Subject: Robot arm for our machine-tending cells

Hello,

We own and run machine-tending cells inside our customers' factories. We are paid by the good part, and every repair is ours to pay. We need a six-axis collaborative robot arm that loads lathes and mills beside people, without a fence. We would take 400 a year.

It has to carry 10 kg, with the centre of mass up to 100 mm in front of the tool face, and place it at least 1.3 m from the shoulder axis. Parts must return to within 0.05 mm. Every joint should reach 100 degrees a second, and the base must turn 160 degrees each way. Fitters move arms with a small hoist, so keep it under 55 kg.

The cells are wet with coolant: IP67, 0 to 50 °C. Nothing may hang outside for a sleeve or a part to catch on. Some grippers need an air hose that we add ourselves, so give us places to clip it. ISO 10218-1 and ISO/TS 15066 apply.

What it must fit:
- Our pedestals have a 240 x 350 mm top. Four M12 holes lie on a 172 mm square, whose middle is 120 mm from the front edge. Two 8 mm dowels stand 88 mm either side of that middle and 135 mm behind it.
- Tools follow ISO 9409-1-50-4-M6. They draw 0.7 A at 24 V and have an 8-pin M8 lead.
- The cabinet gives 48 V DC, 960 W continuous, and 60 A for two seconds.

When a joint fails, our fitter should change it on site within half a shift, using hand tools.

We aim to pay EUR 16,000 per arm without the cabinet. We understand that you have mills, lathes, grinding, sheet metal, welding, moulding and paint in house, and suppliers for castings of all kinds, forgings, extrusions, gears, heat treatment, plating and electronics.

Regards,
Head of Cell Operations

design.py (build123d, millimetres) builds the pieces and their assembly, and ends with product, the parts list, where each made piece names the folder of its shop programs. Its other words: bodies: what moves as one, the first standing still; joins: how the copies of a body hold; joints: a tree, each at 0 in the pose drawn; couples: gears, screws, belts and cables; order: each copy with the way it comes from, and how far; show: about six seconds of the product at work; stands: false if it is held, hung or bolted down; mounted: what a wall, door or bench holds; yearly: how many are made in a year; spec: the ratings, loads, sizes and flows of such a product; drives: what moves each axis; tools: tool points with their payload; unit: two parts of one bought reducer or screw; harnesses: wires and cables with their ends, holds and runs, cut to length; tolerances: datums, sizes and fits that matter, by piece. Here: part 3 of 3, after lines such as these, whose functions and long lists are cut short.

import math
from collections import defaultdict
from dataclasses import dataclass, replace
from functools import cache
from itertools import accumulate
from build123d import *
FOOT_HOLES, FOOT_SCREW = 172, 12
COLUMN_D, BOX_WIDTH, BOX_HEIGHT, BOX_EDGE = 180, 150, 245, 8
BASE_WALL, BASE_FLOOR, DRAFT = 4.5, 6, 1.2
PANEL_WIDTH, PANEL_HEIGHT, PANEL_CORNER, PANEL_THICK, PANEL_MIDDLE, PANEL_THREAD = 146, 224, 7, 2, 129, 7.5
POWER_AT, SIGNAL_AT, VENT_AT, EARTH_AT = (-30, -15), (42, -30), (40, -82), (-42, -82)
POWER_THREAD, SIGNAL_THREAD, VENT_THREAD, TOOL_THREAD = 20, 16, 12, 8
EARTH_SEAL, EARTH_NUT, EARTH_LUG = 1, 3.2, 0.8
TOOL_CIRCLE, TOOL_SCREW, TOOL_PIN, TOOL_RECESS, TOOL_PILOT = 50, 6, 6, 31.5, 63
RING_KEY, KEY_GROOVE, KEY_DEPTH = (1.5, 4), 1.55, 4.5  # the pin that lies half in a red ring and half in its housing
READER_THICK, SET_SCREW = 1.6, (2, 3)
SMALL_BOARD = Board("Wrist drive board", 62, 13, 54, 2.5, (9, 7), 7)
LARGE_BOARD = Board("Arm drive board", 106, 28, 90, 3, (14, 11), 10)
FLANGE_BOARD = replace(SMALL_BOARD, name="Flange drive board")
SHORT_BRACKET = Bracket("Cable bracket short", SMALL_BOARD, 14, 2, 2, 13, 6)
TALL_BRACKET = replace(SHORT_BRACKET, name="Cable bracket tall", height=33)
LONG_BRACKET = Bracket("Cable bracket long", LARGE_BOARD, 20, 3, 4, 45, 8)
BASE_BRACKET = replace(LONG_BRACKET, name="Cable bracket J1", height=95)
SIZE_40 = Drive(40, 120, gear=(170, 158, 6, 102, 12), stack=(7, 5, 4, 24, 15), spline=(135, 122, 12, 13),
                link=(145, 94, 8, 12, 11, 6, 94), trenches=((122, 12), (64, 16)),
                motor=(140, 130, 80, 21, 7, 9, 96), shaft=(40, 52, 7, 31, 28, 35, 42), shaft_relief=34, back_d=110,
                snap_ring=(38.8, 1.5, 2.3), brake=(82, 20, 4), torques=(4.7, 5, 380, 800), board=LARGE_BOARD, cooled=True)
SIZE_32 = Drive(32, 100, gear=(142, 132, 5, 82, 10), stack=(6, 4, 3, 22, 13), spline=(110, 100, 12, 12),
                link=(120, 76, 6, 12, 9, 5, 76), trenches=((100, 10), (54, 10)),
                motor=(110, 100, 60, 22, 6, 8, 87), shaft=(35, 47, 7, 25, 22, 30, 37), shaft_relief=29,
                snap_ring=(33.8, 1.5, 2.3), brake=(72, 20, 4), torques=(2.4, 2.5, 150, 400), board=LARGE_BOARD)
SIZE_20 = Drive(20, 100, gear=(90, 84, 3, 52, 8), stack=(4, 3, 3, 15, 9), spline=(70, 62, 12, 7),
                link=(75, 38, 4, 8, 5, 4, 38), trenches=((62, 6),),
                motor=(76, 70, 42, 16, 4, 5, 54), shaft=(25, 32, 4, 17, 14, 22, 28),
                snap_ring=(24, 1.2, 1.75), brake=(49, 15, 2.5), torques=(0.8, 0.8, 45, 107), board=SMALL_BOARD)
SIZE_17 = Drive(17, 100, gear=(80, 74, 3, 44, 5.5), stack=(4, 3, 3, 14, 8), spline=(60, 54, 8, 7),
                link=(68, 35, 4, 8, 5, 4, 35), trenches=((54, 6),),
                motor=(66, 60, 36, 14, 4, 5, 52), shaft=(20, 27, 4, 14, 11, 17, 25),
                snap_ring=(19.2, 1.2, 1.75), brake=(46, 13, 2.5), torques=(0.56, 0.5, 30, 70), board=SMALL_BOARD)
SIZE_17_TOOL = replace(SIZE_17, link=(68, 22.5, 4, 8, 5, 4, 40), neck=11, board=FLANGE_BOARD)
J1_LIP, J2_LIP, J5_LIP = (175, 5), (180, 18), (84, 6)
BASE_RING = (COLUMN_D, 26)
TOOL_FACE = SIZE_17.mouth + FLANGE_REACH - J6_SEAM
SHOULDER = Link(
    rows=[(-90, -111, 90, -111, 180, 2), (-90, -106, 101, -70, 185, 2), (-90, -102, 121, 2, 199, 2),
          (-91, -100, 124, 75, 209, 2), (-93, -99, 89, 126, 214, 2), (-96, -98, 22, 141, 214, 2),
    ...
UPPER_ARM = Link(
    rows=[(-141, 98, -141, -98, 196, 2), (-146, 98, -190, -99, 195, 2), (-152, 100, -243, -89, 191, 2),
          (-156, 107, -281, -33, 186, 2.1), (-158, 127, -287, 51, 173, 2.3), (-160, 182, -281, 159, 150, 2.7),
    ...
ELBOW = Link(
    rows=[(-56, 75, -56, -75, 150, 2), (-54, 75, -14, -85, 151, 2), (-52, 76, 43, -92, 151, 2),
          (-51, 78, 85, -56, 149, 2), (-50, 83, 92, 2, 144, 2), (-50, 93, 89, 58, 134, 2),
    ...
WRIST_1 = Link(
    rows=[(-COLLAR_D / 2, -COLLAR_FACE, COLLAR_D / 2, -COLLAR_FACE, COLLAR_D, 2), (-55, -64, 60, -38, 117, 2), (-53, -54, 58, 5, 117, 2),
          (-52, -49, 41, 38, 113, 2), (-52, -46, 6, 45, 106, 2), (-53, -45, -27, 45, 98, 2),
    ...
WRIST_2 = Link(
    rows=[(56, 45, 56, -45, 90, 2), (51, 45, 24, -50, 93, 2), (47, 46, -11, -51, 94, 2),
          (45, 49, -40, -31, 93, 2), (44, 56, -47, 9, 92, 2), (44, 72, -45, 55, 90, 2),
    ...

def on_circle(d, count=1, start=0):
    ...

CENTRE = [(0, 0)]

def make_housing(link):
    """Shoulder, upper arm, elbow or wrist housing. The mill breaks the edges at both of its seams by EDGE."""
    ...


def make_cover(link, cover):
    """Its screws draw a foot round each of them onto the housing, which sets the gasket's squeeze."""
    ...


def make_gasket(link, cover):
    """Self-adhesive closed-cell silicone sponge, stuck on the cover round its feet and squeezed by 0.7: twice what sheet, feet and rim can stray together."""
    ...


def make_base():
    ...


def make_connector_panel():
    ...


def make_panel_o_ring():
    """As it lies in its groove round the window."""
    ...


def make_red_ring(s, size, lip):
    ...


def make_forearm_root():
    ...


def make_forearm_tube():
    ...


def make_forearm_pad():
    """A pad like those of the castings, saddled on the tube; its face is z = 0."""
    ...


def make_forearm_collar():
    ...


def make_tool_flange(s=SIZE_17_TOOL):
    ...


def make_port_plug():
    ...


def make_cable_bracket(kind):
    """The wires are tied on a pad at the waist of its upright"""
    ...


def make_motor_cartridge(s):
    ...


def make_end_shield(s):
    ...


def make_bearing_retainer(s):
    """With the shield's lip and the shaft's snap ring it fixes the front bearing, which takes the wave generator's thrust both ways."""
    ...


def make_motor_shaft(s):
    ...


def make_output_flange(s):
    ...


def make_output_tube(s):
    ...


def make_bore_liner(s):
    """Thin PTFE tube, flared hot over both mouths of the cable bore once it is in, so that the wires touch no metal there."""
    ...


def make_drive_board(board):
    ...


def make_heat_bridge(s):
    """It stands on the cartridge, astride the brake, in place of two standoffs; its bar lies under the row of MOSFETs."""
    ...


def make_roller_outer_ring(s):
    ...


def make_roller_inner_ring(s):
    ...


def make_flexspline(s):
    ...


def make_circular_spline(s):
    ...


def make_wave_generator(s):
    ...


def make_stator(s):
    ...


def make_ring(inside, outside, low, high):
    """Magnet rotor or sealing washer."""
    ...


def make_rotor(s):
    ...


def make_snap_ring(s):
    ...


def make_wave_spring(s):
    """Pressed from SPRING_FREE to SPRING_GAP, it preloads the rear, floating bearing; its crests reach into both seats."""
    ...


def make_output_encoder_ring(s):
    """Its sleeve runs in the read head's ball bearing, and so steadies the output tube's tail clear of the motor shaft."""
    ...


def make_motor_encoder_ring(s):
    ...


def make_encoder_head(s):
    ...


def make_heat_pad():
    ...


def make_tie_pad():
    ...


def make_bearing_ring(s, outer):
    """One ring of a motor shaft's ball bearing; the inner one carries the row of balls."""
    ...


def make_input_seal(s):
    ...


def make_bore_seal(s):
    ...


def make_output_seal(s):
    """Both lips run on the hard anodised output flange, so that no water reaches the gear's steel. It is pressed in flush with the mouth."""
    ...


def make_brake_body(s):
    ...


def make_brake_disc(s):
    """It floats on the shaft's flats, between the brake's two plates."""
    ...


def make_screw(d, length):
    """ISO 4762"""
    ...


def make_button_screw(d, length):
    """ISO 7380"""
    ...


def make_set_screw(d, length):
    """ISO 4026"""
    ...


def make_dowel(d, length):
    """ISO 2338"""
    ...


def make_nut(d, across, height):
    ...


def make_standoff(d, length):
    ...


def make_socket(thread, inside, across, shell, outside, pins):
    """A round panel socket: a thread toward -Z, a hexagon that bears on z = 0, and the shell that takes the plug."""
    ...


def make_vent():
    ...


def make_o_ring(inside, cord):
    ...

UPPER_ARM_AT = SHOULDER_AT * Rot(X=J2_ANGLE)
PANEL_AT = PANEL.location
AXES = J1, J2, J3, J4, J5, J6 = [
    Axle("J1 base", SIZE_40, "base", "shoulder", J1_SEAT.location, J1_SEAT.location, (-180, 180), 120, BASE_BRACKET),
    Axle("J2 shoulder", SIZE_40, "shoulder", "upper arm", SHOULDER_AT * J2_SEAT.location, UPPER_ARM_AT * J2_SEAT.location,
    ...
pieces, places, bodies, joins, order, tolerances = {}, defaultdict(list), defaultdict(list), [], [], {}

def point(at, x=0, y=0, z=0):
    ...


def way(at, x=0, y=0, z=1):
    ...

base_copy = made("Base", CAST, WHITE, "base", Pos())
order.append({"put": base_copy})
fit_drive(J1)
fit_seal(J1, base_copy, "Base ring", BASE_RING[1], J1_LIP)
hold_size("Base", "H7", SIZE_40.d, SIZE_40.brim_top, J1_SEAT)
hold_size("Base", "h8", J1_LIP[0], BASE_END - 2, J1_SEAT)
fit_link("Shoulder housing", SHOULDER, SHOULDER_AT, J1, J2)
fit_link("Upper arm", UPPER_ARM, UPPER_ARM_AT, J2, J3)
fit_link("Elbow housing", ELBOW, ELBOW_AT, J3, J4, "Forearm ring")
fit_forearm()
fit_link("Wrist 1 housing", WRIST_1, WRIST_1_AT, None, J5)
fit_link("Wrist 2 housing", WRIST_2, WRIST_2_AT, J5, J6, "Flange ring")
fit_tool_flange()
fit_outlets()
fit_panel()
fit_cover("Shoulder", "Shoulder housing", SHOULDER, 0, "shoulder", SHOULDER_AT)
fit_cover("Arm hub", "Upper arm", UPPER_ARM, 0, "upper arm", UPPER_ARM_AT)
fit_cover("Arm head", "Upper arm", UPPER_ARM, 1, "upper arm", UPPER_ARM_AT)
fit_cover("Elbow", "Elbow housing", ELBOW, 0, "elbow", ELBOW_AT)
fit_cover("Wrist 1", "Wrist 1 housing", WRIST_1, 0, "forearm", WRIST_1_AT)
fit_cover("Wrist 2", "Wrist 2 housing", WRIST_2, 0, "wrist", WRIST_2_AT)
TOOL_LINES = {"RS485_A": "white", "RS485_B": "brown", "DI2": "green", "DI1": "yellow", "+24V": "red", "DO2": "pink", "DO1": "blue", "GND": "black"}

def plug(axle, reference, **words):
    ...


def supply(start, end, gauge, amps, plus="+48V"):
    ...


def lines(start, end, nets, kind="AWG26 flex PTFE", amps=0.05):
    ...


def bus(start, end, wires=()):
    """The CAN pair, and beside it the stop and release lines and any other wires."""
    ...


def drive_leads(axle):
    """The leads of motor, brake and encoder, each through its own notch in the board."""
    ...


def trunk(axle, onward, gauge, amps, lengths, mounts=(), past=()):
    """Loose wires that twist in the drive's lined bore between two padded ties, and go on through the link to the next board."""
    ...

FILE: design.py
def behind_panel(copy, spot, depth, **words):
    return {"on": copy, "at": point(PANEL_AT, *spot, PANEL_THICK - depth), "out": way(PANEL_AT, z=-1), "row": way(PANEL_AT, 1, 0, 0), **words}


def on_box_wall(side, y):
    return {"by": "tape", "on": "Base-1", "at": [side * (BOX_WIDTH / 2 - BASE_WALL - 4), y, 100], "along": [0, 1, 0]}


TOOL_OUTLET = places["Tool socket"][0] * Pos(Z=-WRIST_2.outlet[2])
harnesses = [
    *[leads for axle in AXES for leads in drive_leads(axle)],
    trunk(J1, J2, "AWG12", 18, (148, 150, 294, 105, 90)),
    trunk(J2, J3, "AWG12", 11, (108, 110, 244, 190, 505, 127, 131),
          [("Upper arm-1", UPPER_ARM_AT * Pos(x, 0, z)) for x, z in ((-273, 159), (-255, 655))], [point(UPPER_ARM_AT, -245, 0, 480)]),
    trunk(J3, J4, "AWG20", 5, (120, 110, 228, 78, 80)),
    trunk(J4, J5, "AWG20", 3.8, (42, 44, 480, 95, 92)),
    trunk(J5, J6, "AWG20", 2.4, (32, 39, 158, 52, 38)),
    {"name": "Tool line", "after": "Tool socket-1",
     "ends": {"board": plug(J6, "J9", fitted_in_place=True),
              "tool": {"on": "Tool socket-1", "by": "lead", "at": point(TOOL_OUTLET), "out": way(TOOL_OUTLET, z=-1), "row": way(TOOL_OUTLET, 1, 0, 0),
                       "pins": {str(pin): point(TOOL_OUTLET, *spot) for pin, spot in enumerate(on_circle(3.6, 7) + CENTRE, 1)}}},
     "runs": [["board", 45, "tool"]], "wires": lines("board", "tool", TOOL_LINES.items(), "AWG26 PTFE", 0.8)},
    {"name": "Power inlet", "after": "Panel O-ring-1", "holds": {"wall": on_box_wall(1, 90)},
     "ends": {"socket": behind_panel("Power socket-1", POWER_AT, 14, by="ferrule", pitch=5), "board": plug(J1, "J1"),
              "earth": behind_panel("Earth nut-1", EARTH_AT, PANEL_THICK + EARTH_NUT, by="ring M4", out=way(PANEL_AT, 0, 1, 0), row=way(PANEL_AT, z=-1))},
     "runs": [["socket", 150, "wall", 120, "board"], ["socket", 80, "earth"]],
     "wires": supply("socket", "board", "AWG12", 20) + [["PE", "socket.3", "earth.1", "AWG12 flex PTFE green-yellow"]]},
    {"name": "Signal inlet", "after": "Panel O-ring-1", "holds": {"wall": on_box_wall(-1, 70)},
     "ends": {"socket": behind_panel("Signal socket-1", SIGNAL_AT, 12, by="JST GH 6"), "board": plug(J1, "J4", keyed="colour")},
     "runs": [{"via": ["socket", 150, "wall", 148, "board"], "cover": "twisted"}], **bus("socket", "board")},
]

if __name__ == "__main__":
    assembly = Compound(children=[
        *[at * make_drive_board(LARGE_BOARD) for at in places["Arm drive board"]],  # Arm drive board
        *[at * make_cover(UPPER_ARM, UPPER_ARM.covers[1]) for at in places["Arm head cover"]],  # Arm head cover
        *[at * make_gasket(UPPER_ARM, UPPER_ARM.covers[1]) for at in places["Arm head gasket"]],  # Arm head gasket
        *[at * make_cover(UPPER_ARM, UPPER_ARM.covers[0]) for at in places["Arm hub cover"]],  # Arm hub cover
        *[at * make_gasket(UPPER_ARM, UPPER_ARM.covers[0]) for at in places["Arm hub gasket"]],  # Arm hub gasket
        *[at * make_base() for at in places["Base"]],  # Base
        *[at * make_red_ring(SIZE_40, BASE_RING, J1_LIP) for at in places["Base ring"]],  # Base ring
        *[at * make_bearing_retainer(SIZE_17) for at in places["Bearing retainer 17"]],  # Bearing retainer 17
        *[at * make_bearing_retainer(SIZE_20) for at in places["Bearing retainer 20"]],  # Bearing retainer 20
        *[at * make_bearing_retainer(SIZE_32) for at in places["Bearing retainer 32"]],  # Bearing retainer 32
        *[at * make_bearing_retainer(SIZE_40) for at in places["Bearing retainer 40"]],  # Bearing retainer 40
        *[at * make_bore_liner(SIZE_17) for at in places["Bore liner 17"]],  # Bore liner 17
        *[at * make_bore_liner(SIZE_20) for at in places["Bore liner 20"]],  # Bore liner 20
        *[at * make_bore_liner(SIZE_32) for at in places["Bore liner 32"]],  # Bore liner 32
        *[at * make_bore_liner(SIZE_40) for at in places["Bore liner 40"]],  # Bore liner 40
        *[at * make_cable_bracket(BASE_BRACKET) for at in places["Cable bracket J1"]],  # Cable bracket J1
        *[at * make_cable_bracket(LONG_BRACKET) for at in places["Cable bracket long"]],  # Cable bracket long
        *[at * make_cable_bracket(SHORT_BRACKET) for at in places["Cable bracket short"]],  # Cable bracket short
        *[at * make_cable_bracket(TALL_BRACKET) for at in places["Cable bracket tall"]],  # Cable bracket tall
        *[at * make_connector_panel() for at in places["Connector panel"]],  # Connector panel
        *[at * make_cover(ELBOW, ELBOW.covers[0]) for at in places["Elbow cover"]],  # Elbow cover
        *[at * make_gasket(ELBOW, ELBOW.covers[0]) for at in places["Elbow gasket"]],  # Elbow gasket
        *[at * make_housing(ELBOW) for at in places["Elbow housing"]],  # Elbow housing
        *[at * make_end_shield(SIZE_17) for at in places["End shield 17"]],  # End shield 17
        *[at * make_end_shield(SIZE_20) for at in places["End shield 20"]],  # End shield 20
        *[at * make_end_shield(SIZE_32) for at in places["End shield 32"]],  # End shield 32
        *[at * make_end_shield(SIZE_40) for at in places["End shield 40"]],  # End shield 40
        *[at * make_drive_board(FLANGE_BOARD) for at in places["Flange drive board"]],  # Flange drive board
        *[at * make_red_ring(SIZE_17, WRIST_2.red_ring, WRIST_2.lip) for at in places["Flange ring"]],  # Flange ring
        *[at * make_forearm_collar() for at in places["Forearm collar"]],  # Forearm collar
        *[at * make_forearm_pad() for at in places["Forearm pad"]],  # Forearm pad
        *[at * make_red_ring(SIZE_20, ELBOW.red_ring, ELBOW.lip) for at in places["Forearm ring"]],  # Forearm ring
        *[at * make_forearm_root() for at in places["Forearm root"]],  # Forearm root
        *[at * make_forearm_tube() for at in places["Forearm tube"]],  # Forearm tube
        *[at * make_heat_bridge(SIZE_40) for at in places["Heat bridge"]],  # Heat bridge
        *[at * make_motor_cartridge(SIZE_17) for at in places["Motor cartridge 17"]],  # Motor cartridge 17
        *[at * make_motor_cartridge(SIZE_20) for at in places["Motor cartridge 20"]],  # Motor cartridge 20
        *[at * make_motor_cartridge(SIZE_32) for at in places["Motor cartridge 32"]],  # Motor cartridge 32
        *[at * make_motor_cartridge(SIZE_40) for at in places["Motor cartridge 40"]],  # Motor cartridge 40
        *[at * make_motor_shaft(SIZE_17) for at in places["Motor shaft 17"]],  # Motor shaft 17
        *[at * make_motor_shaft(SIZE_20) for at in places["Motor shaft 20"]],  # Motor shaft 20
        *[at * make_motor_shaft(SIZE_32) for at in places["Motor shaft 32"]],  # Motor shaft 32
        *[at * make_motor_shaft(SIZE_40) for at in places["Motor shaft 40"]],  # Motor shaft 40
        *[at * make_output_flange(SIZE_17) for at in places["Output flange 17"]],  # Output flange 17
        *[at * make_output_flange(SIZE_20) for at in places["Output flange 20"]],  # Output flange 20
        *[at * make_output_flange(SIZE_32) for at in places["Output flange 32"]],  # Output flange 32
        *[at * make_output_flange(SIZE_40) for at in places["Output flange 40"]],  # Output flange 40
        *[at * make_output_flange(SIZE_17_TOOL) for at in places["Output flange J6"]],  # Output flange J6
        *[at * make_output_tube(SIZE_17) for at in places["Output tube 17"]],  # Output tube 17
        *[at * make_output_tube(SIZE_20) for at in places["Output tube 20"]],  # Output tube 20
        *[at * make_output_tube(SIZE_32) for at in places["Output tube 32"]],  # Output tube 32
        *[at * make_output_tube(SIZE_40) for at in places["Output tube 40"]],  # Output tube 40
        *[at * make_port_plug() for at in places["Port plug"]],  # Port plug
        *[at * make_cover(SHOULDER, SHOULDER.covers[0]) for at in places["Shoulder cover"]],  # Shoulder cover
        *[at * make_gasket(SHOULDER, SHOULDER.covers[0]) for at in places["Shoulder gasket"]],  # Shoulder gasket
        *[at * make_housing(SHOULDER) for at in places["Shoulder housing"]],  # Shoulder housing
        *[at * make_tool_flange() for at in places["Tool flange"]],  # Tool flange
        *[at * make_housing(UPPER_ARM) for at in places["Upper arm"]],  # Upper arm
        *[at * make_cover(WRIST_1, WRIST_1.covers[0]) for at in places["Wrist 1 cover"]],  # Wrist 1 cover
        *[at * make_gasket(WRIST_1, WRIST_1.covers[0]) for at in places["Wrist 1 gasket"]],  # Wrist 1 gasket
        *[at * make_housing(WRIST_1) for at in places["Wrist 1 housing"]],  # Wrist 1 housing
        *[at * make_cover(WRIST_2, WRIST_2.covers[0]) for at in places["Wrist 2 cover"]],  # Wrist 2 cover
        *[at * make_gasket(WRIST_2, WRIST_2.covers[0]) for at in places["Wrist 2 gasket"]],  # Wrist 2 gasket
        *[at * make_housing(WRIST_2) for at in places["Wrist 2 housing"]],  # Wrist 2 housing
        *[at * make_drive_board(SMALL_BOARD) for at in places["Wrist drive board"]],  # Wrist drive board
        *[at * make_bearing_ring(SIZE_17, outer=False) for at in places["Ball bearing inner ring 17"]],  # Ball bearing inner ring 17

        *[at * make_bearing_ring(SIZE_20, outer=False) for at in places["Ball bearing inner ring 20"]],  # Ball bearing inner ring 20
        *[at * make_bearing_ring(SIZE_32, outer=False) for at in places["Ball bearing inner ring 32"]],  # Ball bearing inner ring 32
        *[at * make_bearing_ring(SIZE_40, outer=False) for at in places["Ball bearing inner ring 40"]],  # Ball bearing inner ring 40
        *[at * make_bearing_ring(SIZE_17, outer=True) for at in places["Ball bearing outer ring 17"]],  # Ball bearing outer ring 17
        *[at * make_bearing_ring(SIZE_20, outer=True) for at in places["Ball bearing outer ring 20"]],  # Ball bearing outer ring 20
        *[at * make_bearing_ring(SIZE_32, outer=True) for at in places["Ball bearing outer ring 32"]],  # Ball bearing outer ring 32
        *[at * make_bearing_ring(SIZE_40, outer=True) for at in places["Ball bearing outer ring 40"]],  # Ball bearing outer ring 40
        *[at * make_bore_seal(SIZE_17) for at in places["Bore seal 17"]],  # Bore seal 17
        *[at * make_bore_seal(SIZE_20) for at in places["Bore seal 20"]],  # Bore seal 20
        *[at * make_bore_seal(SIZE_32) for at in places["Bore seal 32"]],  # Bore seal 32
        *[at * make_bore_seal(SIZE_40) for at in places["Bore seal 40"]],  # Bore seal 40
        *[at * make_brake_body(SIZE_17) for at in places["Brake 17"]],  # Brake 17
        *[at * make_brake_body(SIZE_20) for at in places["Brake 20"]],  # Brake 20
        *[at * make_brake_body(SIZE_32) for at in places["Brake 32"]],  # Brake 32
        *[at * make_brake_body(SIZE_40) for at in places["Brake 40"]],  # Brake 40
        *[at * make_brake_disc(SIZE_17) for at in places["Brake disc 17"]],  # Brake disc 17
        *[at * make_brake_disc(SIZE_20) for at in places["Brake disc 20"]],  # Brake disc 20
        *[at * make_brake_disc(SIZE_32) for at in places["Brake disc 32"]],  # Brake disc 32
        *[at * make_brake_disc(SIZE_40) for at in places["Brake disc 40"]],  # Brake disc 40
        *[at * make_circular_spline(SIZE_17) for at in places["Circular spline 17"]],  # Circular spline 17
        *[at * make_circular_spline(SIZE_20) for at in places["Circular spline 20"]],  # Circular spline 20
        *[at * make_circular_spline(SIZE_32) for at in places["Circular spline 32"]],  # Circular spline 32
        *[at * make_circular_spline(SIZE_40) for at in places["Circular spline 40"]],  # Circular spline 40
        *[at * make_roller_inner_ring(SIZE_17) for at in places["Crossed roller bearing inner ring 17"]],  # Crossed roller bearing inner ring 17
        *[at * make_roller_inner_ring(SIZE_20) for at in places["Crossed roller bearing inner ring 20"]],  # Crossed roller bearing inner ring 20
        *[at * make_roller_inner_ring(SIZE_32) for at in places["Crossed roller bearing inner ring 32"]],  # Crossed roller bearing inner ring 32
        *[at * make_roller_inner_ring(SIZE_40) for at in places["Crossed roller bearing inner ring 40"]],  # Crossed roller bearing inner ring 40
        *[at * make_roller_outer_ring(SIZE_17) for at in places["Crossed roller bearing outer ring 17"]],  # Crossed roller bearing outer ring 17
        *[at * make_roller_outer_ring(SIZE_20) for at in places["Crossed roller bearing outer ring 20"]],  # Crossed roller bearing outer ring 20
        *[at * make_roller_outer_ring(SIZE_32) for at in places["Crossed roller bearing outer ring 32"]],  # Crossed roller bearing outer ring 32
        *[at * make_roller_outer_ring(SIZE_40) for at in places["Crossed roller bearing outer ring 40"]],  # Crossed roller bearing outer ring 40
        *[at * make_ring(4.1, 7.2, 0, EARTH_SEAL) for at in places["Earth seal"]],  # Earth seal
        *[at * make_encoder_head(SIZE_17) for at in places["Encoder read head 17"]],  # Encoder read head 17
        *[at * make_encoder_head(SIZE_20) for at in places["Encoder read head 20"]],  # Encoder read head 20
        *[at * make_encoder_head(SIZE_32) for at in places["Encoder read head 32"]],  # Encoder read head 32
        *[at * make_encoder_head(SIZE_40) for at in places["Encoder read head 40"]],  # Encoder read head 40
        *[at * make_o_ring(112, 1.5) for at in places["Face O-ring 112x1.5"]],  # Face O-ring 112x1.5
        *[at * make_o_ring(136, 1.5) for at in places["Face O-ring 136x1.5"]],  # Face O-ring 136x1.5
        *[at * make_o_ring(13, 1) for at in places["Face O-ring 13x1"]],  # Face O-ring 13x1
        *[at * make_o_ring(13, 1.5) for at in places["Face O-ring 13x1.5"]],  # Face O-ring 13x1.5
        *[at * make_o_ring(30, 1) for at in places["Face O-ring 30x1"]],  # Face O-ring 30x1
        *[at * make_o_ring(62, 1) for at in places["Face O-ring 62x1"]],  # Face O-ring 62x1
        *[at * make_o_ring(70, 1) for at in places["Face O-ring 70x1"]],  # Face O-ring 70x1
        *[at * make_o_ring(95, 1.5) for at in places["Face O-ring 95x1.5"]],  # Face O-ring 95x1.5
        *[at * make_flexspline(SIZE_17) for at in places["Flexspline 17"]],  # Flexspline 17
        *[at * make_flexspline(SIZE_20) for at in places["Flexspline 20"]],  # Flexspline 20
        *[at * make_flexspline(SIZE_32) for at in places["Flexspline 32"]],  # Flexspline 32
        *[at * make_flexspline(SIZE_40) for at in places["Flexspline 40"]],  # Flexspline 40
        *[at * make_input_seal(SIZE_17) for at in places["Input seal 17"]],  # Input seal 17
        *[at * make_input_seal(SIZE_20) for at in places["Input seal 20"]],  # Input seal 20
        *[at * make_input_seal(SIZE_32) for at in places["Input seal 32"]],  # Input seal 32
        *[at * make_input_seal(SIZE_40) for at in places["Input seal 40"]],  # Input seal 40
        *[at * make_motor_encoder_ring(SIZE_17) for at in places["Motor encoder ring 17"]],  # Motor encoder ring 17
        *[at * make_motor_encoder_ring(SIZE_20) for at in places["Motor encoder ring 20"]],  # Motor encoder ring 20
        *[at * make_motor_encoder_ring(SIZE_32) for at in places["Motor encoder ring 32"]],  # Motor encoder ring 32
        *[at * make_motor_encoder_ring(SIZE_40) for at in places["Motor encoder ring 40"]],  # Motor encoder ring 40
        *[at * make_rotor(SIZE_17) for at in places["Motor rotor 17"]],  # Motor rotor 17
        *[at * make_rotor(SIZE_20) for at in places["Motor rotor 20"]],  # Motor rotor 20
        *[at * make_rotor(SIZE_32) for at in places["Motor rotor 32"]],  # Motor rotor 32
        *[at * make_rotor(SIZE_40) for at in places["Motor rotor 40"]],  # Motor rotor 40
        *[at * make_stator(SIZE_17) for at in places["Motor stator 17"]],  # Motor stator 17
        *[at * make_stator(SIZE_20) for at in places["Motor stator 20"]],  # Motor stator 20
        *[at * make_stator(SIZE_32) for at in places["Motor stator 32"]],  # Motor stator 32
        *[at * make_stator(SIZE_40) for at in places["Motor stator 40"]],  # Motor stator 40
        *[at * make_o_ring(SIZE_17.groove_d, SIZE_17.cord) for at in places["O-ring 17"]],  # O-ring 17
        *[at * make_o_ring(SIZE_20.groove_d, SIZE_20.cord) for at in places["O-ring 20"]],  # O-ring 20
        *[at * make_o_ring(SIZE_32.groove_d, SIZE_32.cord) for at in places["O-ring 32"]],  # O-ring 32
        *[at * make_o_ring(SIZE_40.groove_d, SIZE_40.cord) for at in places["O-ring 40"]],  # O-ring 40
        *[at * make_output_encoder_ring(SIZE_17) for at in places["Output encoder ring 17"]],  # Output encoder ring 17
        *[at * make_output_encoder_ring(SIZE_20) for at in places["Output encoder ring 20"]],  # Output encoder ring 20
        *[at * make_output_encoder_ring(SIZE_32) for at in places["Output encoder ring 32"]],  # Output encoder ring 32
        *[at * make_output_encoder_ring(SIZE_40) for at in places["Output encoder ring 40"]],  # Output encoder ring 40
        *[at * make_output_seal(SIZE_17) for at in places["Output seal 17"]],  # Output seal 17
        *[at * make_output_seal(SIZE_20) for at in places["Output seal 20"]],  # Output seal 20
        *[at * make_output_seal(SIZE_32) for at in places["Output seal 32"]],  # Output seal 32
        *[at * make_output_seal(SIZE_40) for at in places["Output seal 40"]],  # Output seal 40
        *[at * make_panel_o_ring() for at in places["Panel O-ring"]],  # Panel O-ring
        *[at * make_socket(POWER_THREAD, 14, 27, 23, 25, 4) for at in places["Power socket"]],  # Power socket
        *[at * make_socket(SIGNAL_THREAD, 12, 19, 16, 15, 6) for at in places["Signal socket"]],  # Signal socket
        *[at * make_snap_ring(SIZE_17) for at in places["Snap ring 17"]],  # Snap ring 17
        *[at * make_snap_ring(SIZE_20) for at in places["Snap ring 20"]],  # Snap ring 20
        *[at * make_snap_ring(SIZE_32) for at in places["Snap ring 32"]],  # Snap ring 32
        *[at * make_snap_ring(SIZE_40) for at in places["Snap ring 40"]],  # Snap ring 40
        *[at * make_standoff(2.5, 28) for at in places["Standoff M2.5x28"]],  # Standoff M2.5x28
        *[at * make_standoff(2.5, 30) for at in places["Standoff M2.5x30"]],  # Standoff M2.5x30
        *[at * make_standoff(2.5, 6) for at in places["Standoff M2.5x6"]],  # Standoff M2.5x6
        *[at * make_standoff(3, 35) for at in places["Standoff M3x35"]],  # Standoff M3x35
        *[at * make_standoff(3, 40) for at in places["Standoff M3x40"]],  # Standoff M3x40
        *[at * make_standoff(3, 8) for at in places["Standoff M3x8"]],  # Standoff M3x8
        *[at * make_heat_pad() for at in places["Thermal pad"]],  # Thermal pad
        *[at * make_tie_pad() for at in places["Tie pad"]],  # Tie pad
        *[at * make_socket(TOOL_THREAD, 7, 10, 8, 10, 8) for at in places["Tool socket"]],  # Tool socket
        *[at * make_vent() for at in places["Vent"]],  # Vent
        *[at * make_wave_generator(SIZE_17) for at in places["Wave generator 17"]],  # Wave generator 17
        *[at * make_wave_generator(SIZE_20) for at in places["Wave generator 20"]],  # Wave generator 20
        *[at * make_wave_generator(SIZE_32) for at in places["Wave generator 32"]],  # Wave generator 32
        *[at * make_wave_generator(SIZE_40) for at in places["Wave generator 40"]],  # Wave generator 40
        *[at * make_wave_spring(SIZE_17) for at in places["Wave spring 17"]],  # Wave spring 17
        *[at * make_wave_spring(SIZE_20) for at in places["Wave spring 20"]],  # Wave spring 20
        *[at * make_wave_spring(SIZE_32) for at in places["Wave spring 32"]],  # Wave spring 32
        *[at * make_wave_spring(SIZE_40) for at in places["Wave spring 40"]],  # Wave spring 40
        *[at * make_button_screw(3, 12) for at in places["Button screw M3x12, thread lock"]],  # Button screw M3x12, thread lock
        *[at * make_button_screw(3, 16) for at in places["Button screw M3x16, thread lock"]],  # Button screw M3x16, thread lock
        *[at * make_button_screw(3, 20) for at in places["Button screw M3x20, thread lock"]],  # Button screw M3x20, thread lock
        *[at * make_dowel(4, 8) for at in places["Dowel 4"]],  # Dowel 4
        *[at * make_dowel(5, 10) for at in places["Dowel 5"]],  # Dowel 5
        *[at * make_dowel(6, 12) for at in places["Dowel 6"]],  # Dowel 6
        *[at * make_nut(4, 7, EARTH_NUT) for at in places["Earth nut"]],  # Earth nut
        *[at * make_nut(VENT_THREAD, 18, 6) for at in places["Lock nut M12"]],  # Lock nut M12
        *[at * make_nut(SIGNAL_THREAD, 24, 8) for at in places["Lock nut M16"]],  # Lock nut M16
        *[at * make_nut(POWER_THREAD, 30, 10) for at in places["Lock nut M20"]],  # Lock nut M20
        *[at * make_dowel(*RING_KEY) for at in places["Ring key"]],  # Ring key
        *[at * make_screw(2.5, 16) for at in places["Screw M2.5x16, thread lock"]],  # Screw M2.5x16, thread lock
        *[at * make_screw(2.5, 6) for at in places["Screw M2.5x6, thread lock"]],  # Screw M2.5x6, thread lock
        *[at * make_screw(2.5, 8) for at in places["Screw M2.5x8, thread lock"]],  # Screw M2.5x8, thread lock
        *[at * make_screw(2, 12) for at in places["Screw M2x12, thread lock"]],  # Screw M2x12, thread lock
        *[at * make_screw(2, 6) for at in places["Screw M2x6, thread lock"]],  # Screw M2x6, thread lock
        *[at * make_screw(3, 10) for at in places["Screw M3x10, thread lock"]],  # Screw M3x10, thread lock
        *[at * make_screw(3, 16) for at in places["Screw M3x16, thread lock"]],  # Screw M3x16, thread lock
        *[at * make_screw(3, 30) for at in places["Screw M3x30, thread lock"]],  # Screw M3x30, thread lock
        *[at * make_screw(3, 50) for at in places["Screw M3x50, thread lock"]],  # Screw M3x50, thread lock
        *[at * make_screw(3, 8) for at in places["Screw M3x8, thread lock"]],  # Screw M3x8, thread lock
        *[at * make_screw(4, 10) for at in places["Screw M4x10, thread lock"]],  # Screw M4x10, thread lock
        *[at * make_screw(4, 12) for at in places["Screw M4x12, thread lock"]],  # Screw M4x12, thread lock
        *[at * make_screw(4, 20) for at in places["Screw M4x20, thread lock"]],  # Screw M4x20, thread lock
        *[at * make_screw(4, 8) for at in places["Screw M4x8, thread lock"]],  # Screw M4x8, thread lock
        *[at * make_screw(5, 25) for at in places["Screw M5x25, thread lock"]],  # Screw M5x25, thread lock
        *[at * make_screw(5, 45) for at in places["Screw M5x45, thread lock"]],  # Screw M5x45, thread lock
        *[at * make_screw(6, 20) for at in places["Screw M6x20, thread lock"]],  # Screw M6x20, thread lock
        *[at * make_screw(6, 30) for at in places["Screw M6x30, thread lock"]],  # Screw M6x30, thread lock
        *[at * make_screw(6, 50) for at in places["Screw M6x50, thread lock"]],  # Screw M6x50, thread lock
        *[at * make_screw(8, 25) for at in places["Screw M8x25, thread lock"]],  # Screw M8x25, thread lock
        *[at * make_set_screw(*SET_SCREW) for at in places["Set screw M2x3, thread lock"]],  # Set screw M2x3, thread lock
    ])

product = {
    "name": "Six-axis collaborative robot arm, 10 kg",
    "yearly": 400,
    "pieces": pieces,
    "bodies": bodies,
    "joins": joins,
    "joints": [
        *[{"name": a.name, "type": "hinge", "on": a.on, "moves": a.moves, "at": point(a.seat, z=a.drive.ring_top), "axis": way(a.seat),
           "range": a.travel} for a in AXES],
        *[{"name": f"{a.name[:2]} rotor", "type": "hinge", "on": a.on, "moves": f"{a.name[:2]} rotor", "at": point(a.seat), "axis": way(a.seat)}
          for a in AXES]],
    # The flexspline is held, so the circular spline turns with the motor, one turn in ratio + 1
    "couples": [{"follows": f"{a.name[:2]} rotor", "drive": a.name, "ratio": a.drive.ratio + 1,
                 "between": [a.copies["wave"], a.copies["spline"]], "unit": True} for a in AXES],
    "drives": [{"joint": a.name, "by": [a.copies["stator"], a.copies["rotor"]], "rated": a.drive.torques[2], "peak": a.drive.torques[3],
                "speed": a.speed, "brake": True} for a in AXES],
    "tools": [{"on": "Tool flange-1", "at": point(J6.hub, z=TOOL_FACE), "payload_kg": 10}],
    "harnesses": harnesses,
    "tolerances": tolerances,
    "order": order,
    "show": [{"move": {a.name: angle for a, angle in zip(AXES, pose)}, "seconds": seconds} for *pose, seconds in (
        (-90, -60, -5, 0, 5, 0, 1.3), (-90, -80, 5, 0, 35, 90, 0.7), (-90, -55, -5, 0, 0, 90, 0.6),
        (95, -60, 0, 90, 40, -90, 2), (95, -75, -25, 90, 70, -180, 0.7), (0, 0, 0, 0, 0, 0, 1.3))],
    "stands": False,
    "mounted": ["Base-1"],
    "spec": {"grams": 41500, "volts": 48, "watts": 960, "ip": 67, "celsius": [0, 50],
             "mates": [["Tool flange-1", f"PCD {TOOL_CIRCLE}"], ["Base-1", f"holes {FOOT_HOLES}"]]},
}
